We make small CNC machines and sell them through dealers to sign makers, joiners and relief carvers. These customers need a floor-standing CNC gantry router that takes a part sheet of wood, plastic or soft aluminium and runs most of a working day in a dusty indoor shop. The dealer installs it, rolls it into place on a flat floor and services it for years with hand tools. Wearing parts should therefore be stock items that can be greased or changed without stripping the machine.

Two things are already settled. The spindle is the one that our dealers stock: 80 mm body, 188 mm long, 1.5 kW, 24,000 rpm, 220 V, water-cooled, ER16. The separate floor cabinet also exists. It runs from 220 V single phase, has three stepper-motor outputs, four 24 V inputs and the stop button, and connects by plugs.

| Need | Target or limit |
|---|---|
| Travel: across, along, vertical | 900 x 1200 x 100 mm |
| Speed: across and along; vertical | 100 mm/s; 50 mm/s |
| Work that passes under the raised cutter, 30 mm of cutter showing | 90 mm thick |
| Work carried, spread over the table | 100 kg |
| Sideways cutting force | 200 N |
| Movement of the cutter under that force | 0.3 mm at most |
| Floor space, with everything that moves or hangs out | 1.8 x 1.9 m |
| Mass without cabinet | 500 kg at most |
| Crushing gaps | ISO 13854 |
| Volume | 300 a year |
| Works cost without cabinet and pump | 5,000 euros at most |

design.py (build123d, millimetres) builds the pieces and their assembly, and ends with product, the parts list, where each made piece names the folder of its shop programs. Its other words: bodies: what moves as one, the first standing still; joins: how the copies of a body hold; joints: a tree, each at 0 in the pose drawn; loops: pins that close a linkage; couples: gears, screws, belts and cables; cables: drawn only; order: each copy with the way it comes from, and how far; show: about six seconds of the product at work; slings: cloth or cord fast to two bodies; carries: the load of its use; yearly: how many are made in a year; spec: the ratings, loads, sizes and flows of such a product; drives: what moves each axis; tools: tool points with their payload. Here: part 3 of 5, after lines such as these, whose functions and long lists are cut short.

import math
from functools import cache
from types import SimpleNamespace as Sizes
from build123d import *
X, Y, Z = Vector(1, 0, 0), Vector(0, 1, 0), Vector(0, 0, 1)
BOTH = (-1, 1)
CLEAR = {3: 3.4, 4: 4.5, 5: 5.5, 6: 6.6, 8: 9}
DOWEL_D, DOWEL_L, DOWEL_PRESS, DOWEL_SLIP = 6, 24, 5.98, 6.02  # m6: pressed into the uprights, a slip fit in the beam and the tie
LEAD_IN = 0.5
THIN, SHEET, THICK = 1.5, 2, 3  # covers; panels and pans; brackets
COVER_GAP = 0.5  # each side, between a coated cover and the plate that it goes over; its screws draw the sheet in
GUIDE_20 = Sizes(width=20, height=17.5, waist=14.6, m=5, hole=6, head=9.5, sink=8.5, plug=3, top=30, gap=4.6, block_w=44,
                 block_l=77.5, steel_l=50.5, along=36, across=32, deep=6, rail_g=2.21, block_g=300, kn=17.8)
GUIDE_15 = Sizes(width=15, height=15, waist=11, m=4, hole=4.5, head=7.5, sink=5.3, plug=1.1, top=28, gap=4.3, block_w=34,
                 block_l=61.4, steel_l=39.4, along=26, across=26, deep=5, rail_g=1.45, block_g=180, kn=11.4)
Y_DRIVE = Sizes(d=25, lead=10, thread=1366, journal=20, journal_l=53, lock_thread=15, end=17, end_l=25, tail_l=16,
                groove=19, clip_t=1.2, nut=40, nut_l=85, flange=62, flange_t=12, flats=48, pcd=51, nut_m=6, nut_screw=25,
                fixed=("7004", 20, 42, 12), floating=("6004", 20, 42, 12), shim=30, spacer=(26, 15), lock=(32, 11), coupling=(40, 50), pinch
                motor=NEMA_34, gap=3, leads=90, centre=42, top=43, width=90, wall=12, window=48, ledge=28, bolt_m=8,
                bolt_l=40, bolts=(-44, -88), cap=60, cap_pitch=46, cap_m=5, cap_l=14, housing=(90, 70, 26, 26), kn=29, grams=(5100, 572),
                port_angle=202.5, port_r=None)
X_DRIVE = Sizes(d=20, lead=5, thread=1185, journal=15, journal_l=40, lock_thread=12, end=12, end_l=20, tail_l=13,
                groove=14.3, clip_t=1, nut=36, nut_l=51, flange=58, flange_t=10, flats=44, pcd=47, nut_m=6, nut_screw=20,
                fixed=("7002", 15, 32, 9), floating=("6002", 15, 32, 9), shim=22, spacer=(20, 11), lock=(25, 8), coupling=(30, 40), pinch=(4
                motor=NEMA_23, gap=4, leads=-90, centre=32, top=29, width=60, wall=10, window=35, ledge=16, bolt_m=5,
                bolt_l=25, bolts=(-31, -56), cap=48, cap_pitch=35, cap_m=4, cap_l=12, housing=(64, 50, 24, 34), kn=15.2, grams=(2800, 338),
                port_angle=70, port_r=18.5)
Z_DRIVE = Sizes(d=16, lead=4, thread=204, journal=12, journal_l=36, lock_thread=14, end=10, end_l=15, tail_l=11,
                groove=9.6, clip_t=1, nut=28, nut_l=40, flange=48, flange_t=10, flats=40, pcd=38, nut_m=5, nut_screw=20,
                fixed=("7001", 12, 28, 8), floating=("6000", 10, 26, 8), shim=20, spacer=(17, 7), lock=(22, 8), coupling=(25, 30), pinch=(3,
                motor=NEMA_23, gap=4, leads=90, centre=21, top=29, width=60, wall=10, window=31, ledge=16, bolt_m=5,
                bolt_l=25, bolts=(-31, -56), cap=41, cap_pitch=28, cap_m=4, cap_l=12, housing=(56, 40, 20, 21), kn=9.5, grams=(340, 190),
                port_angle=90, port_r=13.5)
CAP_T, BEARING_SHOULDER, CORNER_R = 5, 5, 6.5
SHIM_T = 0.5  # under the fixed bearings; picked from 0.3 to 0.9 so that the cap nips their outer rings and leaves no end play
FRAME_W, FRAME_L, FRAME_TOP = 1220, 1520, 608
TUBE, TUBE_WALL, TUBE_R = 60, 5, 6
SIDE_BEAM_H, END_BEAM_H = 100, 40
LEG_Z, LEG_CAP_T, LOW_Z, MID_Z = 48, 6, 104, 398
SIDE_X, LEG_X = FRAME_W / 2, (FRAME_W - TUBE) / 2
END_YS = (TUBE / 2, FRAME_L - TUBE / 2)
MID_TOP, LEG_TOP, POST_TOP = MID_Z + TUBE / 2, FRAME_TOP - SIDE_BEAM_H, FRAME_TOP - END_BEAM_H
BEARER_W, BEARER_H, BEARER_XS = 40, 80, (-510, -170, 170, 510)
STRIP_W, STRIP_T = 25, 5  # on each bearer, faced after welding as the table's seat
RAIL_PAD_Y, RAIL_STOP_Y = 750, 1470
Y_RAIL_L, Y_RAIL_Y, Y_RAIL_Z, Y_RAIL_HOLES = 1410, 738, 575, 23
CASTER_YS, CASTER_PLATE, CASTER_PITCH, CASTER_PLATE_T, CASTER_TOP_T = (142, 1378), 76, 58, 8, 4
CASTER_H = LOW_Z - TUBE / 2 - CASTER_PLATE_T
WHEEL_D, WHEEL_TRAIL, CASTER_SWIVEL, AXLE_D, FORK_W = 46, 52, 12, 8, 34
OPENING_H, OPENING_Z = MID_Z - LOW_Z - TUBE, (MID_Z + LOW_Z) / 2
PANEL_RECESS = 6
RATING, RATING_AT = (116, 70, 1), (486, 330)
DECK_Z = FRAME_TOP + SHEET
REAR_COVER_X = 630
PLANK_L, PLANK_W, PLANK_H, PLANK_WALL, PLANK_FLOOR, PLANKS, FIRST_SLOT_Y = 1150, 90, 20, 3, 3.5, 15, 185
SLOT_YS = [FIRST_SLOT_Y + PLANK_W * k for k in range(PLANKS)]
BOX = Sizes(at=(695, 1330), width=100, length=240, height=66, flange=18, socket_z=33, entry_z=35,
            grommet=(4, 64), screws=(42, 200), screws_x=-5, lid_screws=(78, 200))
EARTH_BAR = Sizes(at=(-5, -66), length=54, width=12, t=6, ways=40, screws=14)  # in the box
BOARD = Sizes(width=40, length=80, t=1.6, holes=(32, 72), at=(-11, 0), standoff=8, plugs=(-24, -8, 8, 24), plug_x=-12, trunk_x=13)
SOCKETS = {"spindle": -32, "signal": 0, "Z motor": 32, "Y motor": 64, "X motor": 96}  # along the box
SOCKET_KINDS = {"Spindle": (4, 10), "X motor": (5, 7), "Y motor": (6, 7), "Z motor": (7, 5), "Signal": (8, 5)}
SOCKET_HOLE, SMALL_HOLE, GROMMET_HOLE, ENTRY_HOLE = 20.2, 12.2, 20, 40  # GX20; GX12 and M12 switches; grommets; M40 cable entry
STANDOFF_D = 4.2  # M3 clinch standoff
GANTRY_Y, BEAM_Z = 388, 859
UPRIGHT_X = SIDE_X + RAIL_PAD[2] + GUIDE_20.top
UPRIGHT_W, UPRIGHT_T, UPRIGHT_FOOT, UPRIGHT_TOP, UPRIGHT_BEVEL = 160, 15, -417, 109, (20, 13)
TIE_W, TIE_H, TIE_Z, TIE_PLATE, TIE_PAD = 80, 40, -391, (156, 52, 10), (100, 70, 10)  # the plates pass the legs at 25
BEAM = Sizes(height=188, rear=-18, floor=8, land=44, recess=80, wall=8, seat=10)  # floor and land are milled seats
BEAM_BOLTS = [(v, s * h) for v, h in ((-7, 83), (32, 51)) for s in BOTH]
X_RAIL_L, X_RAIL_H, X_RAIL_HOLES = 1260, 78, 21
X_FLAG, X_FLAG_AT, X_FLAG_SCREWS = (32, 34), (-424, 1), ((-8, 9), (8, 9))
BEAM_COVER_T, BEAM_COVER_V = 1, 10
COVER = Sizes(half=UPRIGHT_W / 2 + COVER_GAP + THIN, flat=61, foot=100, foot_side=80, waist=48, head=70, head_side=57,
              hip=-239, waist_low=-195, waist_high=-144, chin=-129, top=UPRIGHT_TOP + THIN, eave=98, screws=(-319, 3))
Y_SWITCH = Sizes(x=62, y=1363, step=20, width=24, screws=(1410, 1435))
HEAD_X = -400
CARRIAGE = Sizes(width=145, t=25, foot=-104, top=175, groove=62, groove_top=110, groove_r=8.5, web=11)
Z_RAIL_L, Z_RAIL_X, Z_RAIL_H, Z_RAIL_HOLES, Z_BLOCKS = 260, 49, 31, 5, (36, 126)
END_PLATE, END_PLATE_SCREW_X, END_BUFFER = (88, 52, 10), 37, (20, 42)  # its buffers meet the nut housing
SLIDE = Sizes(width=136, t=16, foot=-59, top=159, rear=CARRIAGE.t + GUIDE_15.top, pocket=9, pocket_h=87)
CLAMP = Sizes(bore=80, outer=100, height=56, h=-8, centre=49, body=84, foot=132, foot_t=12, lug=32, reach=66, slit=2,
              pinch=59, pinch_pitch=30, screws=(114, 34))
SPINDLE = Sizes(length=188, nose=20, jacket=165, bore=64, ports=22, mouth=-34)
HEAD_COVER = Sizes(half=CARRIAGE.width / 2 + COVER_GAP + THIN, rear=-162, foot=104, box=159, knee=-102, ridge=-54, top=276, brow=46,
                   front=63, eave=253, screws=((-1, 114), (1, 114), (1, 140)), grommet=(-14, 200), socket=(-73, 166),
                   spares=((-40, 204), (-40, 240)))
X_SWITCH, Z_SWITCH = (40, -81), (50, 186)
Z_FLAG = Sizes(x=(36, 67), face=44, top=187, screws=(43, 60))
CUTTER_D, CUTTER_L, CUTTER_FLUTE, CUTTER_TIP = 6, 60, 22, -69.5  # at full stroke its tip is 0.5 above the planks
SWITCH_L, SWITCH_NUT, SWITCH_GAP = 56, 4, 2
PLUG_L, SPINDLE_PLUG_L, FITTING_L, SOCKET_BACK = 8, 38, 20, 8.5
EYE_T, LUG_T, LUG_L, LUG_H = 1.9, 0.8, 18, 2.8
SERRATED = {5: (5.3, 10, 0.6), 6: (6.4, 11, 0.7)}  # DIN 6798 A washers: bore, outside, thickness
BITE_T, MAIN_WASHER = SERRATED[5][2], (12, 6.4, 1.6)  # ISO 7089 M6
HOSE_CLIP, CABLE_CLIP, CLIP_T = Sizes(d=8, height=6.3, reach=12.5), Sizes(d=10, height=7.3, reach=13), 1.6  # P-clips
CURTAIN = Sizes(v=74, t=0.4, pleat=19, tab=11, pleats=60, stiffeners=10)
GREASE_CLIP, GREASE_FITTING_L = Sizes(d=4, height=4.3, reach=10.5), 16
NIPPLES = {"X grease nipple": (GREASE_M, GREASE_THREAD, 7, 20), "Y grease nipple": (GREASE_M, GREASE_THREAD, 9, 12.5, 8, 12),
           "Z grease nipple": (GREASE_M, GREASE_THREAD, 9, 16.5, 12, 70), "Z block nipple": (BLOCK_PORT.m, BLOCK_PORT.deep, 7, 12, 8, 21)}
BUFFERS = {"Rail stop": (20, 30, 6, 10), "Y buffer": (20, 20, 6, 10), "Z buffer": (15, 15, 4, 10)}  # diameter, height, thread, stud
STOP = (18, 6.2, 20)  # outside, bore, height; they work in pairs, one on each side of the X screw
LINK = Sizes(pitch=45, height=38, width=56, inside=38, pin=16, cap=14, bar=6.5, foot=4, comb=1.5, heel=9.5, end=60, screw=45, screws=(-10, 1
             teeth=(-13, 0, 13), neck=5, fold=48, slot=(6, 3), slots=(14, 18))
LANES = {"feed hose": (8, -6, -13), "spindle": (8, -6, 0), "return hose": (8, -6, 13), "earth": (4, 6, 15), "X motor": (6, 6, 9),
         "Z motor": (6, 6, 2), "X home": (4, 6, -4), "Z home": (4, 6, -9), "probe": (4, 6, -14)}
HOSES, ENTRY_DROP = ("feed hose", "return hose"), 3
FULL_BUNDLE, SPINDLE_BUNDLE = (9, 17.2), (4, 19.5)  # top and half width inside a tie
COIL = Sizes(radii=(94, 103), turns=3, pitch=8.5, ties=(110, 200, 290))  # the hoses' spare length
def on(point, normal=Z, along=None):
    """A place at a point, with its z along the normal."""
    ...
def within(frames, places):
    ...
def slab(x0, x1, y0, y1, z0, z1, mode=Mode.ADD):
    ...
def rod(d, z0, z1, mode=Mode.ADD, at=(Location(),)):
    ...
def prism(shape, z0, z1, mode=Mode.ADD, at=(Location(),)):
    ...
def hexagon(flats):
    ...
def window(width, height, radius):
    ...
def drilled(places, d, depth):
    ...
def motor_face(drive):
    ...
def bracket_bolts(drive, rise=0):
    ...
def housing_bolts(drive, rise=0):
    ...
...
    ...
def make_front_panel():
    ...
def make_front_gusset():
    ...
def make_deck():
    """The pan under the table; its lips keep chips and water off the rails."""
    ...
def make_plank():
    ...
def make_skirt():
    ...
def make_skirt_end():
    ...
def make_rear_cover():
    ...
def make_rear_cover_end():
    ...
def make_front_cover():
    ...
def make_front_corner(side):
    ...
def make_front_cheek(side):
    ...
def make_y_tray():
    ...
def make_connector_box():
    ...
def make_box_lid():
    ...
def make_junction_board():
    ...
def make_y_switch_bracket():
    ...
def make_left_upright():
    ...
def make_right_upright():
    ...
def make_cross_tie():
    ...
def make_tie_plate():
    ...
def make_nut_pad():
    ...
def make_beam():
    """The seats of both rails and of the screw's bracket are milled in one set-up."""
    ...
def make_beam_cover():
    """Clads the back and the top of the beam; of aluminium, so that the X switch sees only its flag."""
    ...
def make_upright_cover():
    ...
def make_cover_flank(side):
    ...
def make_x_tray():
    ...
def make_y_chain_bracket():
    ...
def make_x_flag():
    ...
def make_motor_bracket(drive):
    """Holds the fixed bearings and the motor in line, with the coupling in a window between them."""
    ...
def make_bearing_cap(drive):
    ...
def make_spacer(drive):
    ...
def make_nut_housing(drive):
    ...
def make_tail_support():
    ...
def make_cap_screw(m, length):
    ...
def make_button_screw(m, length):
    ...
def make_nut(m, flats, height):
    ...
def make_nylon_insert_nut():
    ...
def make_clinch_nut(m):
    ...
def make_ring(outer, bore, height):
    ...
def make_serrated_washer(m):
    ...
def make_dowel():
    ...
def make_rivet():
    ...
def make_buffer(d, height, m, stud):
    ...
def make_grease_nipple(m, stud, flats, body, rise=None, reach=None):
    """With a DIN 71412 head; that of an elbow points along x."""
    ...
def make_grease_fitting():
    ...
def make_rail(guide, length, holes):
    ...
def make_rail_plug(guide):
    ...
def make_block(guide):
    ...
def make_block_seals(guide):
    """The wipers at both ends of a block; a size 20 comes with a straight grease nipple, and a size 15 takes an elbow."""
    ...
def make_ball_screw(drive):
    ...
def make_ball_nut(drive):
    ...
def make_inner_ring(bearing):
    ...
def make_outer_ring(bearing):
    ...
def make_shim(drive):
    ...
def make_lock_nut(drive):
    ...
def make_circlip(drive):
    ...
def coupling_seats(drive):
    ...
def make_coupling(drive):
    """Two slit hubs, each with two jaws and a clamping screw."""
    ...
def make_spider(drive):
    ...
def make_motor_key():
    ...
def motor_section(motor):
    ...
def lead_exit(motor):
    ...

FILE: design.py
def make_motor_caps(motor):
    """Flange and rear cap with their bearings, and the keyed plug of the leads."""
    m = motor
    with BuildPart() as caps:
        slab(-m.side / 2, m.side / 2, -m.side / 2, m.side / 2, -m.front, 0)
        chamfer(caps.edges().filter_by(Axis.Z), m.corner)
        rod(m.pilot, 0, m.pilot_h)
        drilled(motor_bolts(m, -m.front), m.hole, m.front)
        prism(motor_section(m), -m.length, m.rear - m.length)
        rod(m.shaft + 0.1, 3 - m.length, m.pilot_h, Mode.SUBTRACT)
        prism(window(8 * m.wire, 5 * m.wire, 1), 0, PLUG_L, at=[lead_exit(m)])
    return caps.part


def make_motor_stator(motor):
    with BuildPart() as stator:
        prism(motor_section(motor), motor.rear - motor.length, -motor.front)
        rod(motor.rotor + 0.4, -motor.length, 0, Mode.SUBTRACT)
    return stator.part


def make_motor_rotor(motor):
    m = motor
    with BuildPart() as rotor:
        rod(m.shaft, 4 - m.length, m.shaft_l)
        chamfer(rotor.edges().sort_by(Axis.Z)[-1], LEAD_IN)
        rod(m.rotor, m.rear - m.length + 0.2, -m.front - 0.2)
        slab(-m.cut / 2, m.cut / 2, m.flat - m.shaft / 2, m.shaft, m.shaft_l - m.cut_l, m.shaft_l, Mode.SUBTRACT)
    return rotor.part


# ================================================================ bought: spindle, drawn from the lower end of its body
def make_spindle_jacket():
    """Water runs down one half of the wall and up the other."""
    c = SPINDLE
    with BuildPart() as jacket:
        rod(CLAMP.bore, c.nose, c.jacket)
        with Locations((0, 0, c.nose + 10)):
            add(make_ring(75, 68, c.jacket), mode=Mode.SUBTRACT)
        slab(-2, 2, -39, 39, c.nose + 25, c.jacket)
        rod(c.bore, c.nose, c.jacket, Mode.SUBTRACT)
    return jacket.part


def make_spindle_caps():
    c = SPINDLE
    with BuildPart() as caps:
        rod(CLAMP.bore - 0.4, 0, c.nose)
        rod(56, -14, 0)  # dust cover
        rod(25.4, -14, 0, Mode.SUBTRACT)
        rod(47, -6, c.nose, Mode.SUBTRACT)
        rod(CLAMP.bore - 0.4, c.jacket, c.length)
        rod(32, c.jacket, c.jacket + 18, Mode.SUBTRACT)
        prism(window(26, 26, 3), c.length, c.length + 3)  # the socket's flange
        with Locations((0, 0, c.length)), PolarLocations(33, 4, start_angle=45):
            Cylinder(3.5, 2, mode=Mode.SUBTRACT)  # case screws
        for s in BOTH:
            drilled([Pos(s * c.ports, 0, c.length)], 8, 17)
            rod(4, c.ports, 37, Mode.SUBTRACT, [on((0, 0, c.jacket + 9), X * s)])
            rod(3, c.jacket, c.jacket + 9, Mode.SUBTRACT, [Pos(s * 35.7, 0, 0)])
    return caps.part


def make_spindle_stator():
    with BuildPart() as stator:
        rod(SPINDLE.bore, 55, 130)
        rod(56, 35, 150)  # winding heads
        rod(36, 35, 150, Mode.SUBTRACT)
    return stator.part


def make_spindle_bearings():
    """A pair of 7005 in the nose and a pair of 7002 in the rear cap."""
    with BuildPart() as bearings:
        for outer, bore, z, width in ((47, 25, -6, 24), (32, 15, SPINDLE.jacket, 18)):
            with Locations((0, 0, z)):
                add(make_ring(outer, bore + 0.06, width))
    return bearings.part


def collet_cone(mode):
    """ER16: 8 degrees a side, 16 across at the shaft's mouth."""
    with Locations((0, 0, SPINDLE.mouth)):
        Cone(8, 8 - 20 * math.tan(math.radians(8)), 20, align=(Align.CENTER, Align.CENTER, Align.MIN), mode=mode)


def make_spindle_rotor():
    c = SPINDLE
    with BuildPart() as rotor:
        rod(22, c.mouth, -20)  # M22 x 1.5
        rod(25, -20, 18.1)
        for s in BOTH:  # flats for the second spanner
            slab(s * 11, s * 13, -13, 13, -20, -14.5, Mode.SUBTRACT)
        rod(29, 18.1, c.jacket - 0.1)
        rod(35.4, 52, 133)  # cage
        rod(15, c.jacket - 1, c.jacket + 17)
        collet_cone(Mode.SUBTRACT)
        rod(10, c.mouth, c.mouth + 32, Mode.SUBTRACT)
    return rotor.part


def make_collet():
    mouth = SPINDLE.mouth
    with BuildPart() as collet:
        collet_cone(Mode.ADD)
        rod(16, mouth - 3, mouth)
        with Locations((0, 0, mouth - 4.5)):
            Cone(6, 8, 3)
        rod(CUTTER_D, mouth - 6, mouth + 20, Mode.SUBTRACT)
        for k in range(4):  # slit in turn from the nose and from the tail
            with Locations(Rot(0, 0, 45 * k + 10) * Pos(0, 0, mouth + 7 + (4 if k % 2 else -4))):
                Box(20, 0.4, 26, mode=Mode.SUBTRACT)
    return collet.part


def make_collet_nut():
    mouth = SPINDLE.mouth
    with BuildPart() as nut:
        prism(hexagon(25), mouth - 6, mouth + 2)
        rod(30, mouth + 2, mouth + 12)
        rod(22, mouth - 3, mouth + 12, Mode.SUBTRACT)
        with Locations((0, 0, mouth - 4.5)):
            Cone(6, 8, 3, mode=Mode.SUBTRACT)
    return nut.part


def make_cutter():
    with BuildPart() as cutter:
        rod(CUTTER_D, 0, CUTTER_L)
        for lip in (Location(), Rot(0, 0, 180)):  # two straight right-hand flutes, each edge relieved at its side and at its end
            with Locations(lip * Pos(0.8, -CUTTER_D, 0), lip * Pos(CUTTER_D / 2 - 0.01, 0, 0) * Rot(0, 0, 20) * Pos(0, -1, 0)):
                Box(CUTTER_D, CUTTER_D, CUTTER_FLUTE, align=Align.MIN, mode=Mode.SUBTRACT)
            with Locations(lip * Rot(10, 0, 0)):
                Box(2 * CUTTER_D, 2 * CUTTER_D, 2, align=(Align.CENTER, Align.CENTER, Align.MAX), mode=Mode.SUBTRACT)
    return cutter.part


def make_spindle_plug():
    with BuildPart() as plug:
        rod(22, 0, 14)
        rod(18, 14, 30)
        rod(13, 30, SPINDLE_PLUG_L)
    return plug.part


def make_hose_fitting():
    with BuildPart() as fitting:
        rod(8, -7, 0)
        prism(hexagon(12), 0, 5)
        rod(10, 5, 9)
        prism(hexagon(13), 9, FITTING_L)  # cap nut
        rod(4.5, -7, FITTING_L, Mode.SUBTRACT)
    return fitting.part


# ================================================================ bought: chains and curtains
def link_plates(pins_at=None, bores_at=None, start=None, stop=None):
    """Both side plates of a chain link from start to stop: inner ears with pins, and outer ears with bores."""
    inner, outer = LINK.inside / 2, LINK.width / 2
    middle = (inner + outer) / 2
    with BuildPart() as plates:
        slab(start, stop, -HALF_LINK, HALF_LINK, inner, outer)
        for x, kept, freed in ((pins_at, (inner, middle - 0.05), (middle - 0.05, outer)), (bores_at, (middle + 0.05, outer), (inner, middle + 0.05))):
            if x is not None:
                rod(LINK.height, *kept, at=[Pos(x, 0, 0)])
                rod(LINK.height + 0.6, *freed, Mode.SUBTRACT, [Pos(x, 0, 0)])
        if pins_at is not None:
            rod(LINK.pin, inner, outer, at=[Pos(pins_at, 0, 0)])
            rod(LINK.cap, outer - 2, outer, Mode.SUBTRACT, [Pos(pins_at, 0, 0)])
        if bores_at is not None:
            rod(LINK.pin + 0.3, inner, outer, Mode.SUBTRACT, [Pos(bores_at, 0, 0)])
        mirror(about=Plane.XY)
    return plates.part


def make_chain_link():
    with BuildPart() as link:
        add(link_plates(0, LINK.pitch, LINK.heel, LINK.pitch - LINK.heel))
        for s, margin in ((-1, 4), (1, LINK.heel)):  # the outer bars nearly close the back
            slab(margin, LINK.pitch - margin, s * HALF_LINK, s * (HALF_LINK - LINK.bar), 0.2 - LINK.inside / 2, LINK.inside / 2 - 0.2)
            slab(LINK.heel, 30, s * HALF_LINK, s * (HALF_LINK - LINK.bar), -LINK.inside / 2, LINK.inside / 2)
        with Locations(on((LINK.pitch / 2, -HALF_LINK, 0), Y)), GridLocations(*LINK.slots, 2, 2):
            Box(*LINK.slot, 2 * LINK.bar, mode=Mode.SUBTRACT)
    return link.part


def make_chain_end(way):
    """The fixed end (-1) has the bores and the moving end (1) the pins."""
    with BuildPart() as end:
        add(link_plates(0 if way > 0 else None, 0 if way < 0 else None, way * LINK.heel, way * LINK.end))
        slab(way * (HALF_LINK + 3), way * LINK.end, -HALF_LINK, LINK.foot - HALF_LINK, -LINK.inside / 2, LINK.inside / 2)
        drilled(chain_bolts(Location(), way, LINK.foot), CLEAR[5], LINK.foot)
        for w in LINK.teeth:  # the cables are tied to this comb
            slab(way * LINK.end, way * (LINK.end + 8), LINK.comb - HALF_LINK, LINK.foot - HALF_LINK, w - LINK.neck / 2, w + LINK.neck / 2)
            slab(way * (LINK.end + 5), way * (LINK.end + 8), LINK.comb - HALF_LINK, LINK.foot - HALF_LINK, w - 4, w + 4)
    return end.part


def strap(points, width, t):
    """A cable tie's loop round these (y, z) points."""
    with BuildSketch(Plane.YZ) as loop:
        Polygon(*points, align=None)
        offset(amount=t)
        Polygon(*points, align=None, mode=Mode.SUBTRACT)
    extrude(loop.sketch, amount=width / 2, both=True)


def make_cable_tie(bundle):
    """Drawn tight round the cables and the necks of a chain end's comb, whose heads keep it on."""
    neck, (top, half) = LINK.teeth[-1] + LINK.neck / 2, bundle
    side = [(LINK.comb - HALF_LINK, neck), (LINK.foot - HALF_LINK, neck), (LINK.foot + 5 - HALF_LINK, half), (top, half)]
    with BuildPart() as tie:
        strap([(v, -w) for v, w in side] + side[::-1], 3.6, 1.2)
        slab(-3, 3, top + 0.5, top + 5, -3, 3)
    return tie.part


def make_tray_tie():
    """Its eye lies on the inside of the tray's lip."""
    with BuildPart() as tie:
        strap([(-33, -49), (-14, -49), (-14, -7), (-33, -15)], 4.8, 1.3)
        slab(-4, 4, -13.5, -8, -8, 0)
        slab(-5.3, 5.3, -8, 5.3, -EYE_T, 0)
        drilled([Location()], 5.3, EYE_T)
    return tie.part


def make_coil_tie():
    """Drawn tight round the turns of both hoses."""
    d = LANES[HOSES[0]][0] - 0.6
    a, b = (COIL.radii[1] - COIL.radii[0] + d) / 2, (COIL.pitch * (COIL.turns - 1) + d) / 2
    with BuildPart() as tie:
        prism(window(2 * (a + 1.2), 2 * (b + 1.2), d / 2 + 1.2), -1.8, 1.8, at=[on((0, 0, 0), Y)])
        prism(window(2 * a, 2 * b, d / 2), -1.8, 1.8, Mode.SUBTRACT, [on((0, 0, 0), Y)])
        slab(a + 0.5, a + 5, -3, 3, -3, 3)
    return tie.part


def make_pivot_caps():
    with BuildPart() as caps:
        for s in BOTH:
            rod(LINK.cap, s * (LINK.width / 2 - 2), s * (LINK.width / 2 + 0.5))
    return caps.part


def make_curtain(side):
    """Pleated cloth from an upright to the carriage, with a tape tab at each end and stiffeners that ride on the rails"""
    c, half = CURTAIN, BEAM.height / 2
    start, stop = side * (UPRIGHT_X - 2), HEAD_X + side * (CARRIAGE.width / 2 + c.t)
    step = (stop - start) / c.pleats
    depth = math.sqrt(c.pleat**2 - step**2)
    shift = c.t * c.pleat / depth / 2  # half the cloth's thickness, measured along x
    with BuildPart() as curtain:
        with BuildSketch(Plane.XY.offset(-half)):
            zigzag = [(start + k * step, c.v + depth * (k % 2)) for k in range(c.pleats + 1)]
            lift = 2 * shift * depth / abs(step)
            outline = zigzag + [(x, v + lift) for x, v in zigzag[::-1]]
            Polygon(*outline[::-side], align=None)
        extrude(amount=BEAM.height, dir=Z)
        slab(stop - side * c.t, stop, c.v, c.v + c.tab, -half, half)
        slab(start, start + side * c.t, c.v, COVER.half + c.t, -half, half)
        slab(start, start + side * c.pleat, COVER.half, COVER.half + c.t, -half, half)
        drilled([on((side * (UPRIGHT_X + UPRIGHT_T / 2), COVER.half + c.t, COVER.screws[1]), Y)], 12, c.t)
        for x, _ in zigzag[c.stiffeners : -1 : c.stiffeners]:
            for s in BOTH:
                slab(x - c.t / 2, x + c.t / 2, BEAM.land + 6, c.v + lift / 2, s * (X_RAIL_H + GUIDE_20.width / 2 + 0.2), s * half)
    return curtain.part


# ================================================================ bought: casters, drawn from their top face
def make_caster_body():
    with BuildPart() as body:
        with Locations((0, 0, -CASTER_TOP_T - 4)):
            Cone(33, 28, CASTER_H - CASTER_TOP_T - 16, align=(Align.CENTER, Align.CENTER, Align.MAX))
        with BuildSketch(Plane.YZ):
            with Locations((WHEEL_TRAIL, WHEEL_D / 2 - CASTER_H)):
                Circle(11)
            Polygon((0, 13 - CASTER_H), (WHEEL_TRAIL, 13 - CASTER_H), (WHEEL_TRAIL + 9, 28 - CASTER_H), (WHEEL_TRAIL - 10, -12), (24, -8), (0, -8), align=None)
        extrude(amount=FORK_W / 2, both=True)
        rod(WHEEL_D + 3, -12, 12, Mode.SUBTRACT, [WHEEL_AT])
        rod(AXLE_D, -FORK_W / 2, FORK_W / 2, Mode.SUBTRACT, [WHEEL_AT])
        for s in BOTH:  # thumb windows
            slab(s * 8, s * 40, -34, 16, -38, -20, Mode.SUBTRACT)
        rod(47, -38, -20, Mode.SUBTRACT)
        rod(44, -CASTER_H, -38, Mode.SUBTRACT)
    return body.part


def make_caster_top():
    with BuildPart() as top:
        prism(window(CASTER_PLATE - 3, CASTER_PLATE - 3, 6), -CASTER_TOP_T, 0)
        rod(50, -CASTER_TOP_T - 4, 0)  # swivel race
        drilled(raised(CASTER_HOLES, CASTER_TOP_T), CLEAR[6], CASTER_TOP_T)
    return top.part


def make_caster_adjuster():
    with BuildPart() as wheel:
        rod(46, -30, -20)
        with PolarLocations(24, 12):
            Cylinder(3, 70, mode=Mode.SUBTRACT)
        rod(12, -30, -20, Mode.SUBTRACT)
    return wheel.part


def make_caster_foot():
    """The pad, screwed down to the floor so that it relieves the wheel."""
    with BuildPart() as foot:
        rod(43, -CASTER_H, 14 - CASTER_H)
        rod(12, -CASTER_H, -20)
    return foot.part


def make_caster_wheel():
    with BuildPart() as wheel:
        rod(WHEEL_D - 1, -11.5, 11.5, at=[WHEEL_AT])
        fillet(wheel.edges().filter_by(GeomType.CIRCLE), 3)
        rod(AXLE_D, -12, 12, Mode.SUBTRACT, [WHEEL_AT])
    return wheel.part


def make_caster_axle():
    with BuildPart() as axle:
        rod(AXLE_D, -FORK_W / 2, FORK_W / 2, at=[WHEEL_AT])
        with Locations(*raised([WHEEL_AT, WHEEL_AT * Rot(180, 0, 0)], FORK_W / 2)):  # riveted over
            Cone(5.5, 3.5, 1.5, align=(Align.CENTER, Align.CENTER, Align.MIN))
    return axle.part


# ================================================================ bought: electrical
def make_switch():
    """Inductive, M12; it looks along +z from z = 0."""
    with BuildPart() as switch:
        rod(12, 5 - SWITCH_L, -1)
        rod(10.4, -SWITCH_L, 0)
    return switch.part


def make_socket(d, panel, pins):
    """GX panel socket; the panel's outer face lies on z = 0."""
    with BuildPart() as socket:
        rod(d, -panel - SOCKET_BACK, 13 - panel)
        rod(d + 4, -panel - 2.5, -panel)
        rod(d - 3, 0, 13, Mode.SUBTRACT)
        slab(-1, 1, d / 2 - 2.5, d / 2 - 1, 0, 13 - panel)  # key
        with PolarLocations(d / 4, pins - (pins > 5), start_angle=45):
            Cylinder(d / 20, 18)
        if pins > 5:
            Cylinder(d / 20, 18)
    return socket.part


def make_socket_cap():
    with BuildPart() as cap:
        rod(15, 0, 9)
        rod(11, 9, 17)
        prism(hexagon(14), 17, 25)
        rod(12, 0, 6.5, Mode.SUBTRACT)
    return cap.part


def make_cable_entry():
    """A membrane that each cable pierces, and that grips it."""
    with BuildPart() as entry:
        rod(ENTRY_HOLE + 5, 0, 2)
        rod(ENTRY_HOLE + 5, -SHEET - 2, -SHEET)
        rod(ENTRY_HOLE, -SHEET, 0)
        for d, v, w in [lane for name, lane in LANES.items() if name not in HOSES]:
            rod(d, -SHEET - 2, 2, Mode.SUBTRACT, [Pos(-w, v - ENTRY_DROP, 0)])
    return entry.part


def make_grommet(panel):
    with BuildPart() as grommet:
        rod(GROMMET_HOLE + 5, 0, 2)
        rod(GROMMET_HOLE + 3, -panel - 2, -panel)  # the smaller lip is pushed through
        fillet(grommet.edges().filter_by(GeomType.CIRCLE), 0.8)
        rod(GROMMET_HOLE, -panel, 0)
        rod(15, -panel - 2, 2, Mode.SUBTRACT)
    return grommet.part


def make_p_clip(clip):
    """Drawn from its screw hole; the bundle runs along y."""
    bundle = [on((-clip.reach, 0, clip.height), Y)]
    with BuildPart() as band:
        slab(-clip.reach - 1, 6, -6, 6, 0, CLIP_T)
        fillet(band.edges().filter_by(Axis.Z).group_by(Axis.X)[-1], 4.8)
        rod(2 * clip.height - 0.2, -7.2, 7.2, at=bundle)
        rod(clip.d, -7.2, 7.2, Mode.SUBTRACT, bundle)
        rod(5.3, 0, CLIP_T, Mode.SUBTRACT)
    return band.part


def make_earth_bar():
    c = EARTH_BAR
    with BuildPart() as bar:
        slab(-c.length / 2, c.length / 2, -c.width / 2, c.width / 2, 0, c.t)
        drilled(EARTH_WAYS, 5, c.t)  # M5
        drilled([Pos(s * c.screws / 2, 0, c.t) for s in BOTH], CLEAR[5], c.t)
    return bar.part


def make_earth_lug():
    with BuildPart() as lug:
        rod(10, 0, LUG_T)
        slab(0, 12, -2.5, 2.5, 0, LUG_T)
        rod(5, 9, LUG_L, at=[on((0, 0, LUG_H), X)])
        rod(5.3, 0, LUG_T, Mode.SUBTRACT)
    return lug.part


# ================================================================ where every copy stands
def turned(point, angle):
    return Location(point, (0, 0, angle))


def upright_tube(x, y, z0, z1):
    return Location((x, y, (z0 + z1) / 2), (0, 90, 0))


def on_both_uprights(points, depth=UPRIGHT_T):
    return [UPRIGHTS[s] * p for s in BOTH for p in on_upright(s, points, depth)]


def switch_nuts(face, t):
    """A nut on each side of a bracket, whose face looks the way the switch does."""
    return [face, face * Pos(0, 0, -t - SWITCH_NUT)]


MIDDLE = FRAME_L / 2
REAR_COVER_AT, FRONT_COVER_AT, FRONT_PANEL_AT = Pos(0, 0, DECK_Z), Pos(0, FRAME_L, DECK_Z), Pos(0, FRAME_L, LEG_Z)
RATING_PLACE = on((RATING_AT[0], PANEL_RECESS - RATING[2], RATING_AT[1]), -Y)
SKIRTS = [on((s * SIDE_X, MIDDLE, OPENING_Z), X * s) for s in BOTH]
CASTERS = [turned((s * LEG_X, y, CASTER_H), a) for s in BOTH for y, a in zip(CASTER_YS, (0, 180))]
BOARD_AT = BOX_AT * Pos(*BOARD.at, BOARD.standoff)
EARTH_BAR_AT = BOX_AT * Pos(*EARTH_BAR.at, SHEET + BITE_T)
EARTH_WASHERS = {
    "Box": within([BOX_AT], raised(BOX_EARTH_HOLES, SHEET)),
    "Tray": within([BOX_AT], within(BOX_EARTH_HOLES, [on((0, 0, -THICK), -Z, -X)])),
    "Frame": [FRAME_EARTH_HOLE],
    "Gantry": within([UPRIGHTS[1]], GANTRY_EARTH_HOLES),
    "Head": within([HEAD], raised(ARM_STUD_HOLES[:1], THICK)),
}
BOX_LUGS = within([EARTH_BAR_AT], EARTH_WAYS)
FRAME_LUGS = raised(EARTH_WASHERS["Tray"][:1] + EARTH_WASHERS["Frame"], BITE_T)
GANTRY_LUGS, HEAD_LUGS = raised(EARTH_WASHERS["Gantry"], BITE_T), raised(EARTH_WASHERS["Head"], BITE_T)
SWITCH_FACES = {"Y": Y_SWITCH_AT * on((0, 0, Y_SWITCH.step), -Z), "X": HEAD * on((*X_SWITCH, HEAD_COVER.foot), -Z),
                "Z": HEAD * on((Z_SWITCH[0], 0, Z_SWITCH[1]), Y)}
SWITCH_REACH = {"Y": SWITCH_FACES["Y"].position.Z - (BEAM_Z + TIE_Z + TIE_H / 2), "X": HEAD_COVER.foot - BEAM.height / 2 - BEAM_COVER_T - SHEET, "Z": Z_FLAG.face}

AT = {
    "Leg": [upright_tube(s * LEG_X, y, LEG_Z + LEG_CAP_T, LEG_TOP) for s in BOTH for y in END_YS],
    "Leg cap": [Pos(s * LEG_X, y, LEG_Z) for s in BOTH for y in END_YS],

    "Side tube": [on((-LEG_X, MIDDLE, LOW_Z), Z, Y), on((-LEG_X, MIDDLE, MID_Z), -Z, -Y), on((LEG_X, MIDDLE, MID_Z), -Z, Y)],
    "Tray tube": [TRAY_TUBE_AT],
    "End tube": [turned((0, END_YS[0], LOW_Z), 180), Pos(0, END_YS[0], MID_Z), Pos(0, END_YS[1], LOW_Z), Pos(0, END_YS[1], MID_Z)],
    "Left side beam": [turned((-LEG_X, MIDDLE, FRAME_TOP - SIDE_BEAM_H / 2), 90)],
    "Right side beam": [turned((LEG_X, MIDDLE, FRAME_TOP - SIDE_BEAM_H / 2), 90)],
    "Rail pad": within(Y_RAILS, [Pos(RAIL_PAD_Y - Y_RAIL_Y, 0, 0)]),
    **dict.fromkeys(("End beam", "Mirrored end beam"), [turned((0, y, FRAME_TOP - END_BEAM_H / 2), a) for y, a in zip(END_YS, (0, 180))]),
    "Post": [upright_tube(x, y, MID_TOP, POST_TOP) for y in END_YS for x in BEARER_XS[1:3]],
    "Bearer": [turned((x, MIDDLE, FRAME_TOP - STRIP_T - BEARER_H / 2), 90) for x in BEARER_XS],
    "Table strip": [turned((x, MIDDLE, FRAME_TOP), 90) for x in BEARER_XS],
    "Riser": [Pos(0, y, MID_TOP + END_BEAM_H / 2) for y in END_YS],
    "Drive pad": [DRIVE_PAD_AT],
    "Tail pad": [TAIL_PAD_AT],
    "Rear panel": [on((0, PANEL_RECESS, OPENING_Z), -Y)],
    "Rating plate": [RATING_PLACE],
    "Rivet": within([RATING_PLACE], RATING_HOLES),
    "Front panel": [FRONT_PANEL_AT],
    "Apron nut": within([FRONT_PANEL_AT], behind(APRON_HOLES, SHEET)),
    "Front gusset": [FRONT_PANEL_AT * Pos(SHEET + 2 * TUBE_R - FRAME_W, 0, 0), FRONT_PANEL_AT],
    **dict.fromkeys(("Caster plate", "Caster top"), CASTERS),
    **dict.fromkeys(("Caster body", "Caster adjuster", "Caster foot", "Caster wheel", "Caster axle"), within(CASTERS, [Rot(0, 0, CASTER_SWIVEL)])),
    "Deck": [Pos(0, 0, FRAME_TOP)],
    "Plank": [Pos(0, y, DECK_Z) for y in SLOT_YS],
    "Skirt": SKIRTS,
    "Skirt end": within(SKIRTS, [Location(), Rot(0, 0, 180)]),
    "Skirt tab": within(SKIRTS, SKIRT_HOLES),
    "Skirt nut": within(SKIRTS, behind(SKIRT_HOLES, THIN)),
    "Rear cover": [REAR_COVER_AT],
    "Rear cover end": [REAR_COVER_AT * Pos(THIN - 2 * REAR_COVER_X, 0, 0), REAR_COVER_AT],
    **dict.fromkeys(("Front cover", "Left front corner", "Right front corner", "Left front cheek", "Right front cheek"), [FRONT_COVER_AT]),
    "Y tray": [Y_TRAY_AT],
    "Connector box": [BOX_AT],
    "Box lid": [BOX_AT],
    "Junction board": [BOARD_AT],
    "Standoff": within([BOX_AT], BOARD_HOLES),
    "Lid nut": within([BOX_AT], behind(LID_HOLES, SHEET)),
    **{f"{name.capitalize()} {part}": within([BOX_AT], on_box(name)) for name in SOCKETS for part in ("socket", "socket nut")},
    "Cable entry": [BOX_AT * BOX_ENTRY],
    "Box grommet": [BOX_AT * Pos(*BOX.grommet, SHEET)],
    "Earth bar": [EARTH_BAR_AT],
    **{f"{where} earth washer": places for where, places in EARTH_WASHERS.items()},
    "Main earth washer": [MAIN_EARTH_HOLE],
    "Main earth plain washer": raised([MAIN_EARTH_HOLE], SERRATED[6][2]),
    "Box earth lug": BOX_LUGS,
    "Frame earth lug": FRAME_LUGS,
    "Gantry earth lug": GANTRY_LUGS,
    "Head earth lug": HEAD_LUGS,
    "Hose clip": HOSE_CLIP_HOLES,
    "Coil tie": [COIL.at * Rot(0, 0, -a) * Pos(sum(COIL.radii) / 2, 0, COIL.pitch * ((COIL.turns - 1) / 2 + a / 360)) for a in COIL.ties],
    "Cable clip": CABLE_CLIP_HOLES,
    "Y switch bracket": [Y_SWITCH_AT],
    "Y rail": Y_RAILS,
    "Rail plug": rail_bolts(Y_RAILS, Y_RAIL_HOLES, GUIDE_20.height),
    "Rail stop": within(Y_RAILS, [Pos(RAIL_STOP_Y - Y_RAIL_Y, 0, 0)]),
    "Tail support": [TAIL_AT],
    "Y buffer": Y_BUFFERS,
    **dict.fromkeys(("Y block", "Y block seals"), Y_BLOCKS),
    "Left upright": [UPRIGHTS[-1]],
    **dict.fromkeys(("Right upright", "Y chain bracket"), [UPRIGHTS[1]]),
    "Cross tie": [TIE_AT],
    "Tie plate": [GANTRY * on((s * UPRIGHT_X, 0, TIE_Z), X * s) for s in BOTH],
    "Nut pad": [TIE_PAD_AT],
    "Grease fitting": [Y_DRIVE.nut_at * grease_port(Y_DRIVE), *within([UPRIGHTS[-1]], behind([Y_GREASE_HOLE], UPRIGHT_T))],
    "Grease clip": within([TIE_AT], GREASE_CLIP_HOLES),
    "Y grease nipple": [UPRIGHTS[-1] * Y_GREASE_HOLE],  # it points down, inside the cover's open foot
    "X grease nipple": [X_DRIVE.nut_at * grease_port(X_DRIVE)],  # behind the right curtain
    # The nipples of the Z nut and blocks point sideways, and come out below the head cover as the slide goes down.
    "Z grease nipple": [Z_DRIVE.nut_at * grease_port(Z_DRIVE)],
    "Z block nipple": [on(port.position, -Z, X * math.copysign(1, port.position.X - HEAD_X)) for port in within(Z_BLOCKS_AT, [BLOCK_PORT_AT])],
    "Dowel": on_both_uprights(GANTRY_DOWELS, UPRIGHT_T - 1 - DOWEL_L),
    **dict.fromkeys(("Beam", "Beam cover", "X tray", "Left curtain", "Right curtain"), [GANTRY]),
    **dict.fromkeys(("Upright cover", "Left cover flank", "Right cover flank"), COVERS),
    "X rail": X_RAILS,
    "X rail plug": rail_bolts(X_RAILS, X_RAIL_HOLES, GUIDE_20.height),
    "X stop": within([GANTRY], X_STOPS),
    "X flag": [GANTRY * Pos(*X_FLAG_AT, BEAM.height / 2 + BEAM_COVER_T)],
    "Tray tie": within([GANTRY], raised(TRAY_TIE_HOLES, -SHEET)),
    **dict.fromkeys(("X block", "X block seals"), X_BLOCKS),
    **dict.fromkeys(("Carriage", "Chain arm", "Head cover", "Left head side", "Right head side", "Head front", "Slide", "Spindle hood",
                     "Hood top", "Z chain bracket", "Z flag"), [HEAD]),
    "Arm stud": within([HEAD], ARM_STUD_HOLES),
    "Head front nut": within([HEAD], behind(HEAD_FRONT_HOLES, THIN)),
    "Head side nut": within([HEAD], behind(HEAD_SPARE_HOLES, THIN)),
    "End plate": [HEAD * Pos(0, 0, CARRIAGE.foot)],
    "Z rail": Z_RAILS,
    "Z rail plug": rail_bolts(Z_RAILS, Z_RAIL_HOLES, GUIDE_15.height),
    "Z stop": [HEAD * Pos(0, SLIDE.rear + SLIDE.pocket, SLIDE.pocket_h)],
    "Z buffer": within([HEAD], Z_BUFFERS),
    "Head grommet": within([HEAD], HEAD_GROMMETS),
    **dict.fromkeys(("Probe socket", "Probe socket nut"), [HEAD * PROBE_SOCKET]),
    "Probe socket cap": [HEAD * PROBE_SOCKET * Pos(0, 0, 5)],
    **dict.fromkeys(("Z block", "Z block seals"), Z_BLOCKS_AT),
    "Spindle clamp": [CLAMP_AT],
    **dict.fromkeys(("Spindle jacket", "Spindle caps", "Spindle stator", "Spindle bearings", "Spindle rotor", "Collet", "Collet nut"), [SPINDLE_AT]),
    "Cutter": [SPINDLE_AT * Pos(0, 0, CUTTER_TIP)],
    "Spindle plug": [SPINDLE_AT * Pos(0, 0, SPINDLE.length + 3)],
    "Hose fitting": [SPINDLE_AT * Pos(s * SPINDLE.ports, 0, SPINDLE.length) for s in BOTH],
}
for axis, drive in DRIVES.items():
    width, chain = drive.fixed[3], CHAINS[axis]
    motor_at = drive.at * turned((0, 0, motor_face(drive)), drive.leads)
    coupling_at = raised([drive.at], -drive.journal_l - drive.end_l - drive.gap / 2)
    stack = {
        ("ball screw", "motor bracket", "bearing cap"): [drive.at],
        ("ball nut", "nut housing"): [drive.nut_at],
        ("fixed inner ring", "fixed outer ring"): [drive.at * Pos(0, 0, -k * width) for k in (2, 1)],
        ("shim",): raised([drive.at], -2 * width - SHIM_T),
        ("spacer",): raised([drive.at], -2 * width - drive.spacer[1]),
        ("lock nut",): raised([drive.at], -2 * width - drive.spacer[1] - drive.lock[1]),
        ("floating inner ring", "floating outer ring"): raised([drive.at], drive.thread),
        ("circlip",): raised([drive.at], drive.thread + drive.floating[3]),
        ("coupling", "spider"): coupling_at,
        ("motor caps", "motor stator"): [motor_at],
        ("motor rotor",): raised([drive.at], motor_face(drive)),
        ("home switch",): raised([SWITCH_FACES[axis]], SWITCH_REACH[axis] - SWITCH_GAP),
        ("switch nut",): switch_nuts(SWITCH_FACES[axis], THICK),
        ("chain fixed end",): [chain.fixed],
        ("chain moving end",): [chain.moving],
        ("cable tie",): [end * Pos(way * (LINK.end + 2.5), 0, 0) for end, way in ((chain.fixed, -1), (chain.moving, 1))],
        ("chain link",): [chain.at * turned((*pivot, 0), heading) for pivot, heading in chain_links(chain)],
    }
    AT.update({f"{axis} {name}": places for names, places in stack.items() for name in names})
    AT[f"{axis} pivot caps"] = AT[f"{axis} chain link"] + [chain.moving]
AT["Motor key"] = AT["Y motor rotor"]

# Screws: standard, thread, length, and the seats of their heads. Those without a nylon-insert nut go in with medium threadlocker.
CAP, BUTTON = "ISO4762", "ISO7380"
SCREWS = {
    "Caster screw": (CAP, 6, 10, within(CASTERS, raised(CASTER_HOLES, CASTER_TOP_T))),
    "Y rail screw": (CAP, 5, 20, rail_bolts(Y_RAILS, Y_RAIL_HOLES, GUIDE_20.height - GUIDE_20.sink)),
    "Plank screw": (BUTTON, 5, 16, raised(PLANK_HOLES, SHEET + PLANK_FLOOR)),
    "Skirt screw": (BUTTON, 5, 10, raised(AT["Skirt tab"], THICK)),
    "End cover screw": (BUTTON, 5, 10, raised(END_COVER_HOLES, SHEET + THIN) + raised(LIP_HOLES, THIN)),
    "Apron screw": (BUTTON, 5, 8, within([FRONT_PANEL_AT], raised(APRON_HOLES, THIN))),
    "Y tray screw": (BUTTON, 5, 10, raised(Y_TRAY_HOLES, THICK)),
    "Box screw": (BUTTON, 5, 12, within([BOX_AT], raised(BOX_HOLES, SHEET))),
    "Box earth screw": (BUTTON, 5, 20, raised(EARTH_WASHERS["Box"], BITE_T + EARTH_BAR.t)),
    "Earth bar screw": (BUTTON, 5, 6, raised(BOX_LUGS, LUG_T)),
    "Frame earth screw": (BUTTON, 5, 8, raised(FRAME_LUGS[1:], LUG_T)),
    "Main earth screw": (CAP, 6, 12, raised(AT["Main earth plain washer"], MAIN_WASHER[2])),
    "Grease clip screw": (BUTTON, 5, 8, raised(AT["Grease clip"], CLIP_T)),
    "Gantry earth screw": (BUTTON, 5, 8, raised(GANTRY_LUGS, LUG_T)),
    "Hose clip screw": (BUTTON, 5, 12, raised(HOSE_CLIP_HOLES, CLIP_T)),
    "Cable clip screw": (BUTTON, 5, 8, raised(CABLE_CLIP_HOLES, CLIP_T)),
    "Lid screw": (BUTTON, 4, 8, within([BOX_AT], raised(LID_HOLES, SHEET))),
    "Board screw": (BUTTON, 3, 6, within([BOX_AT], raised(BOARD_HOLES, BOARD.standoff + BOARD.t))),
    "Switch bracket screw": (BUTTON, 5, 10, raised(Y_SWITCH_HOLES, THICK)),
    "Tail support screw": (CAP, 8, 40, within([TAIL_AT], tail_bolts(Y_DRIVE.ledge))),
    "Y block screw": (CAP, 5, 20, block_bolts(GUIDE_20, Y_BLOCKS, UPRIGHT_T)),
    "Y housing screw": (CAP, 8, 60, within([Y_DRIVE.nut_at], housing_bolts(Y_DRIVE))),
    "Beam screw": (CAP, 8, 30, on_both_uprights(BEAM_BOLTS)),
    "Tie screw": (CAP, 8, 25, on_both_uprights(GANTRY_BOLTS[len(BEAM_BOLTS) :])),
    "Upright cover screw": (BUTTON, 5, 10, within(COVERS, raised(COVER_HOLES[:-1], COVER_GAP + THIN) + raised(COVER_HOLES[-1:], THIN))),
    "Y chain bracket screw": (BUTTON, 5, 10, within([UPRIGHTS[1]], raised(Y_CHAIN_BRACKET_HOLES, THICK))),
    "X rail screw": (CAP, 5, 20, rail_bolts(X_RAILS, X_RAIL_HOLES, GUIDE_20.height - GUIDE_20.sink)),
    "X tray screw": (BUTTON, 5, 10, within([GANTRY], raised(X_TRAY_HOLES, SHEET))),
    "Tray tie screw": (BUTTON, 5, 12, within([GANTRY], TRAY_TIE_HOLES)),
    "X stop screw": (CAP, 6, 30, raised(AT["X stop"], STOP[2])),
    "X flag screw": (BUTTON, 4, 10, within([GANTRY], raised(X_FLAG_HOLES, BEAM_COVER_T + SHEET))),
    "Beam cover screw": (BUTTON, 4, 8, within([GANTRY], raised(BEAM_COVER_HOLES, BEAM_COVER_T))),
    "X block screw": (CAP, 5, 20, X_PLATE_SEATS),
    "X web screw": (CAP, 5, 10, X_WEB_SEATS),
    "X housing screw": (CAP, 5, 14, within([X_DRIVE.nut_at], housing_bolts(X_DRIVE, WEB_GRIP))),
    "Z rail screw": (CAP, 4, 16, rail_bolts(Z_RAILS, Z_RAIL_HOLES, GUIDE_15.height - GUIDE_15.sink)),
    "End plate screw": (CAP, 5, 20, within([HEAD], raised(END_PLATE_HOLES, END_PLATE[2]))),
    "Arm screw": (BUTTON, 5, 12, within([HEAD], raised(ARM_HOLES, THICK))),
    "Head cover screw": (BUTTON, 5, 10, within([HEAD], raised(HEAD_COVER_HOLES, COVER_GAP + THIN))),
    "Head side screw": (BUTTON, 4, 6, within([HEAD], HEAD_SPARE_HOLES)),
    "Head front screw": (BUTTON, 4, 6, within([HEAD], raised(HEAD_FRONT_HOLES, THIN))),
    "Z block screw": (CAP, 4, 16, block_bolts(GUIDE_15, Z_BLOCKS_AT, SLIDE_GRIP)),
    "Z housing screw": (CAP, 5, 14, within([Z_DRIVE.nut_at], housing_bolts(Z_DRIVE, WEB_GRIP))),
    "Clamp screw": (CAP, 6, 25, within([HEAD], raised(CLAMP_HOLES, CLAMP.foot_t))),
    "Pinch screw": (CAP, 6, 30, within([CLAMP_AT], PINCH_SEATS)),
    "Hood screw": (BUTTON, 5, 10, within([HEAD], raised(HOOD_HOLES, COVER_GAP + THIN))),
    "Z flag screw": (BUTTON, 4, 8, within([HEAD], raised(Z_FLAG_HOLES, SHEET))),
    "Z chain bracket screw": (BUTTON, 5, 10, within([HEAD], raised(Z_CHAIN_BRACKET_HOLES, THICK))),
}
# Seats of the M5 nylon-insert nuts.
NUTS = {
    "Box nut": within([BOX_AT], behind(BOX_HOLES, THICK)),
    "Box earth nut": raised(FRAME_LUGS[:1], LUG_T) + raised(EARTH_WASHERS["Tray"][1:], BITE_T),
    "Hose clip nut": behind(HOSE_CLIP_HOLES, THICK),
    "Tray tie nut": within([GANTRY], behind(TRAY_TIE_HOLES, SHEET + EYE_T)),
    "Arm nut": raised(HEAD_LUGS, LUG_T) + chain_bolts(Z_CHAIN.fixed, -1, LINK.foot),
}
# The chains' ends are bolted through their sheets; the Z chain's fixed end stands on the arm's studs.
for name, end, way, t in (("Y fixed", Y_CHAIN.fixed, -1, THICK), ("Y moving", Y_CHAIN.moving, 1, THICK), ("X fixed", X_CHAIN.fixed, -1, SHEET),
                          ("X moving", X_CHAIN.moving, 1, THICK), ("Z moving", Z_CHAIN.moving, 1, THICK)):
    SCREWS[f"{name} end screw"] = (BUTTON, 5, 14, chain_bolts(end, way, LINK.foot))
    NUTS[f"{name} end nut"] = behind(chain_bolts(end, way), t)
for axis, drive in DRIVES.items():
    motor = drive.motor
    SCREWS.update({
        f"{axis} bracket screw": (CAP, drive.bolt_m, drive.bolt_l, within([drive.at], bracket_bolts(drive, drive.ledge))),
        f"{axis} cap screw": (CAP, drive.cap_m, drive.cap_l, within([drive.at], cap_bolts(drive, CAP_T))),
        f"{axis} motor screw": (CAP, motor.m, motor.screw_l, within([drive.at], motor_bolts(motor, motor_face(drive) - motor.front))),
        f"{axis} coupling screw": (CAP, *drive.pinch, within(AT[f"{axis} coupling"], coupling_seats(drive))),
        f"{axis} flange screw": (CAP, drive.nut_m, drive.nut_screw, within([drive.nut_at], flange_bolts(drive, -drive.flange_t))),
    })
AT.update({name: seats for name, (*_, seats) in SCREWS.items()} | NUTS)


def placed(name, piece):
    return [place * piece for place in AT[name]]


def screws(name):
    standard, m, length, _ = SCREWS[name]
    return placed(name, (make_cap_screw if standard == CAP else make_button_screw)(m, length))


def nuts(name):
    return placed(name, make_nylon_insert_nut())


if __name__ == "__main__":
    assembly = Compound(children=[
        # ---- base
        *placed("Leg", make_leg()),  # Leg
        *placed("Leg cap", make_leg_cap()),  # Leg cap
        *placed("Side tube", make_side_tube()),  # Side tube
        *placed("Tray tube", make_tray_tube()),  # Tray tube
        *placed("End tube", make_end_tube()),  # End tube
        *placed("Left side beam", make_side_beam(-1)),  # Left side beam
        *placed("Right side beam", make_side_beam(1)),  # Right side beam
        *placed("Rail pad", make_rail_pad()),  # Rail pad
        *placed("End beam", make_end_beam(-1)),  # End beam
        *placed("Mirrored end beam", make_end_beam(1)),  # Mirrored end beam
        *placed("Post", make_post()),  # Post
        *placed("Bearer", make_bearer()),  # Bearer
        *placed("Table strip", make_table_strip()),  # Table strip
        *placed("Riser", make_riser()),  # Riser
        *placed("Drive pad", make_drive_pad()),  # Drive pad
        *placed("Tail pad", make_tail_pad()),  # Tail pad
        *placed("Caster plate", make_caster_plate()),  # Caster plate
        *placed("Skirt tab", make_skirt_tab()),  # Skirt tab
        *placed("Rear panel", make_rear_panel()),  # Rear panel
        *placed("Front panel", make_front_panel()),  # Front panel
        *placed("Apron nut", make_clinch_nut(5)),  # Apron nut
        *placed("Front gusset", make_front_gusset()),  # Front gusset
        *placed("Rating plate", make_rating_plate()),  # Rating plate
        *placed("Rivet", make_rivet()),  # Rivet
        *placed("Caster top", make_caster_top()),  # Caster top
        *placed("Caster body", make_caster_body()),  # Caster body
        *placed("Caster adjuster", make_caster_adjuster()),  # Caster adjuster
        *placed("Caster foot", make_caster_foot()),  # Caster foot
        *placed("Caster wheel", make_caster_wheel()),  # Caster wheel
        *placed("Caster axle", make_caster_axle()),  # Caster axle
        *screws("Caster screw"),  # Caster screw
        # ---- table and covers
        *placed("Deck", make_deck()),  # Deck
        *placed("Plank", make_plank()),  # Plank
        *placed("Skirt", make_skirt()),  # Skirt
        *placed("Skirt end", make_skirt_end()),  # Skirt end
        *placed("Skirt nut", make_clinch_nut(5)),  # Skirt nut
        *placed("Rear cover", make_rear_cover()),  # Rear cover
        *placed("Rear cover end", make_rear_cover_end()),  # Rear cover end
        *placed("Front cover", make_front_cover()),  # Front cover
        *placed("Left front corner", make_front_corner(-1)),  # Left front corner
        *placed("Right front corner", make_front_corner(1)),  # Right front corner
        *placed("Left front cheek", make_front_cheek(-1)),  # Left front cheek
        *placed("Right front cheek", make_front_cheek(1)),  # Right front cheek
        *screws("Plank screw"),  # Plank screw
        *screws("Skirt screw"),  # Skirt screw
        *screws("End cover screw"),  # End cover screw
        *screws("Apron screw"),  # Apron screw
        # ---- tray and connector box
        *placed("Y tray", make_y_tray()),  # Y tray
        *placed("Connector box", make_connector_box()),  # Connector box
        *placed("Box lid", make_box_lid()),  # Box lid
        *placed("Junction board", make_junction_board()),  # Junction board
        *placed("Cable entry", make_cable_entry()),  # Cable entry
        *placed("Lid nut", make_clinch_nut(4)),  # Lid nut
        *placed("Earth bar", make_earth_bar()),  # Earth bar
        *placed("Box earth washer", make_serrated_washer(5)),  # Box earth washer
        *placed("Tray earth washer", make_serrated_washer(5)),  # Tray earth washer
        *placed("Frame earth washer", make_serrated_washer(5)),  # Frame earth washer
        *placed("Main earth washer", make_serrated_washer(6)),  # Main earth washer
        *placed("Main earth plain washer", make_ring(*MAIN_WASHER)),  # Main earth plain washer
        *placed("Box earth lug", make_earth_lug()),  # Box earth lug
        *placed("Frame earth lug", make_earth_lug()),  # Frame earth lug
        *placed("Hose clip", make_p_clip(HOSE_CLIP)),  # Hose clip
        *placed("Coil tie", make_coil_tie()),  # Coil tie
        *placed("Cable clip", make_p_clip(CABLE_CLIP)),  # Cable clip
        *placed("Standoff", make_ring(STANDOFF_D, 3, BOARD.standoff)),  # Standoff
        *placed("Spindle socket", make_socket(20, SHEET, SOCKET_KINDS["Spindle"][0])),  # Spindle socket
        *placed("Spindle socket nut", make_nut(20, 23, 2)),  # Spindle socket nut
        *placed("X motor socket", make_socket(20, SHEET, SOCKET_KINDS["X motor"][0])),  # X motor socket
        *placed("X motor socket nut", make_nut(20, 23, 2)),  # X motor socket nut
        *placed("Y motor socket", make_socket(20, SHEET, SOCKET_KINDS["Y motor"][0])),  # Y motor socket
        *placed("Y motor socket nut", make_nut(20, 23, 2)),  # Y motor socket nut
        *placed("Z motor socket", make_socket(20, SHEET, SOCKET_KINDS["Z motor"][0])),  # Z motor socket
        *placed("Z motor socket nut", make_nut(20, 23, 2)),  # Z motor socket nut
        *placed("Signal socket", make_socket(20, SHEET, SOCKET_KINDS["Signal"][0])),  # Signal socket
        *placed("Signal socket nut", make_nut(20, 23, 2)),  # Signal socket nut
        *placed("Box grommet", make_grommet(SHEET)),  # Box grommet
        *screws("Y tray screw"),  # Y tray screw
        *screws("Box screw"),  # Box screw
        *screws("Lid screw"),  # Lid screw
        *screws("Board screw"),  # Board screw
        *screws("Box earth screw"),  # Box earth screw
        *screws("Frame earth screw"),  # Frame earth screw
        *screws("Earth bar screw"),  # Earth bar screw
        *screws("Main earth screw"),  # Main earth screw
        *screws("Hose clip screw"),  # Hose clip screw
        *screws("Cable clip screw"),  # Cable clip screw
        *nuts("Box nut"),  # Box nut
        *nuts("Box earth nut"),  # Box earth nut
        *nuts("Hose clip nut"),  # Hose clip nut
        # ---- Y axis
        *placed("Y motor bracket", make_motor_bracket(Y_DRIVE)),  # Y motor bracket
        *placed("Y bearing cap", make_bearing_cap(Y_DRIVE)),  # Y bearing cap
        *placed("Y spacer", make_spacer(Y_DRIVE)),  # Y spacer
        *placed("Y shim", make_shim(Y_DRIVE)),  # Y shim
        *placed("Y nut housing", make_nut_housing(Y_DRIVE)),  # Y nut housing
        *placed("Y ball screw", make_ball_screw(Y_DRIVE)),  # Y ball screw
        *placed("Y ball nut", make_ball_nut(Y_DRIVE)),  # Y ball nut
        *placed("Y lock nut", make_lock_nut(Y_DRIVE)),  # Y lock nut
        *placed("Y circlip", make_circlip(Y_DRIVE)),  # Y circlip
        *placed("Y coupling", make_coupling(Y_DRIVE)),  # Y coupling
        *placed("Y spider", make_spider(Y_DRIVE)),  # Y spider
        *placed("Y fixed inner ring", make_inner_ring(Y_DRIVE.fixed)),  # Y fixed inner ring
        *placed("Y fixed outer ring", make_outer_ring(Y_DRIVE.fixed)),  # Y fixed outer ring

        *placed("Y floating inner ring", make_inner_ring(Y_DRIVE.floating)),  # Y floating inner ring
        *placed("Y floating outer ring", make_outer_ring(Y_DRIVE.floating)),  # Y floating outer ring
        *placed("Y motor caps", make_motor_caps(Y_DRIVE.motor)),  # Y motor caps
        *placed("Y motor stator", make_motor_stator(Y_DRIVE.motor)),  # Y motor stator
        *placed("Y motor rotor", make_motor_rotor(Y_DRIVE.motor)),  # Y motor rotor
        *placed("Y rail", make_rail(GUIDE_20, Y_RAIL_L, Y_RAIL_HOLES)),  # Y rail
        *placed("Y block", make_block(GUIDE_20)),  # Y block
        *placed("Y block seals", make_block_seals(GUIDE_20)),  # Y block seals
        *placed("Y home switch", make_switch()),  # Y home switch
        *placed("Y switch nut", make_nut(12, 17, SWITCH_NUT)),  # Y switch nut
        *placed("Y chain fixed end", make_chain_end(-1)),  # Y chain fixed end
        *placed("Y chain moving end", make_chain_end(1)),  # Y chain moving end
        *placed("Y chain link", make_chain_link()),  # Y chain link
        *placed("Y pivot caps", make_pivot_caps()),  # Y pivot caps
        *placed("Y cable tie", make_cable_tie(FULL_BUNDLE)),  # Y cable tie
        *screws("Y rail screw"),  # Y rail screw
        *screws("Y block screw"),  # Y block screw
        *screws("Y bracket screw"),  # Y bracket screw
        *screws("Y cap screw"),  # Y cap screw
        *screws("Y motor screw"),  # Y motor screw
        *screws("Y coupling screw"),  # Y coupling screw
        *screws("Y flange screw"),  # Y flange screw
        *screws("Y housing screw"),  # Y housing screw
        *screws("Y fixed end screw"),  # Y fixed end screw
        *screws("Y moving end screw"),  # Y moving end screw
        *nuts("Y fixed end nut"),  # Y fixed end nut
        *nuts("Y moving end nut"),  # Y moving end nut
        *placed("Motor key", make_motor_key()),  # Motor key
        *placed("Rail plug", make_rail_plug(GUIDE_20)),  # Rail plug
        *placed("Tail support", make_tail_support()),  # Tail support
        *placed("Y switch bracket", make_y_switch_bracket()),  # Y switch bracket
        *placed("Rail stop", make_buffer(*BUFFERS["Rail stop"])),  # Rail stop
        *placed("Y buffer", make_buffer(*BUFFERS["Y buffer"])),  # Y buffer
        *screws("Tail support screw"),  # Tail support screw
        *screws("Switch bracket screw"),  # Switch bracket screw
        *placed("Y grease nipple", make_grease_nipple(*NIPPLES["Y grease nipple"])),  # Y grease nipple
        *placed("Grease fitting", make_grease_fitting()),  # Grease fitting
        *placed("Grease clip", make_p_clip(GREASE_CLIP)),  # Grease clip
        *screws("Grease clip screw"),  # Grease clip screw
        # ---- gantry
        *placed("Left upright", make_left_upright()),  # Left upright
        *placed("Right upright", make_right_upright()),  # Right upright
        *placed("Cross tie", make_cross_tie()),  # Cross tie
        *placed("Tie plate", make_tie_plate()),  # Tie plate
        *placed("Nut pad", make_nut_pad()),  # Nut pad
        *placed("Beam", make_beam()),  # Beam
        *placed("Beam cover", make_beam_cover()),  # Beam cover
        *screws("Beam cover screw"),  # Beam cover screw
        *placed("Dowel", make_dowel()),  # Dowel
        *placed("Upright cover", make_upright_cover()),  # Upright cover
        *placed("Left cover flank", make_cover_flank(-1)),  # Left cover flank
        *placed("Right cover flank", make_cover_flank(1)),  # Right cover flank
        *placed("X tray", make_x_tray()),  # X tray
        *placed("Y chain bracket", make_y_chain_bracket()),  # Y chain bracket
        *placed("X flag", make_x_flag()),  # X flag
        *placed("Tray tie", make_tray_tie()),  # Tray tie
        *placed("Gantry earth lug", make_earth_lug()),  # Gantry earth lug
        *placed("Gantry earth washer", make_serrated_washer(5)),  # Gantry earth washer
        *placed("Left curtain", make_curtain(-1)),  # Left curtain
        *placed("Right curtain", make_curtain(1)),  # Right curtain
        *screws("Beam screw"),  # Beam screw
        *screws("Tie screw"),  # Tie screw
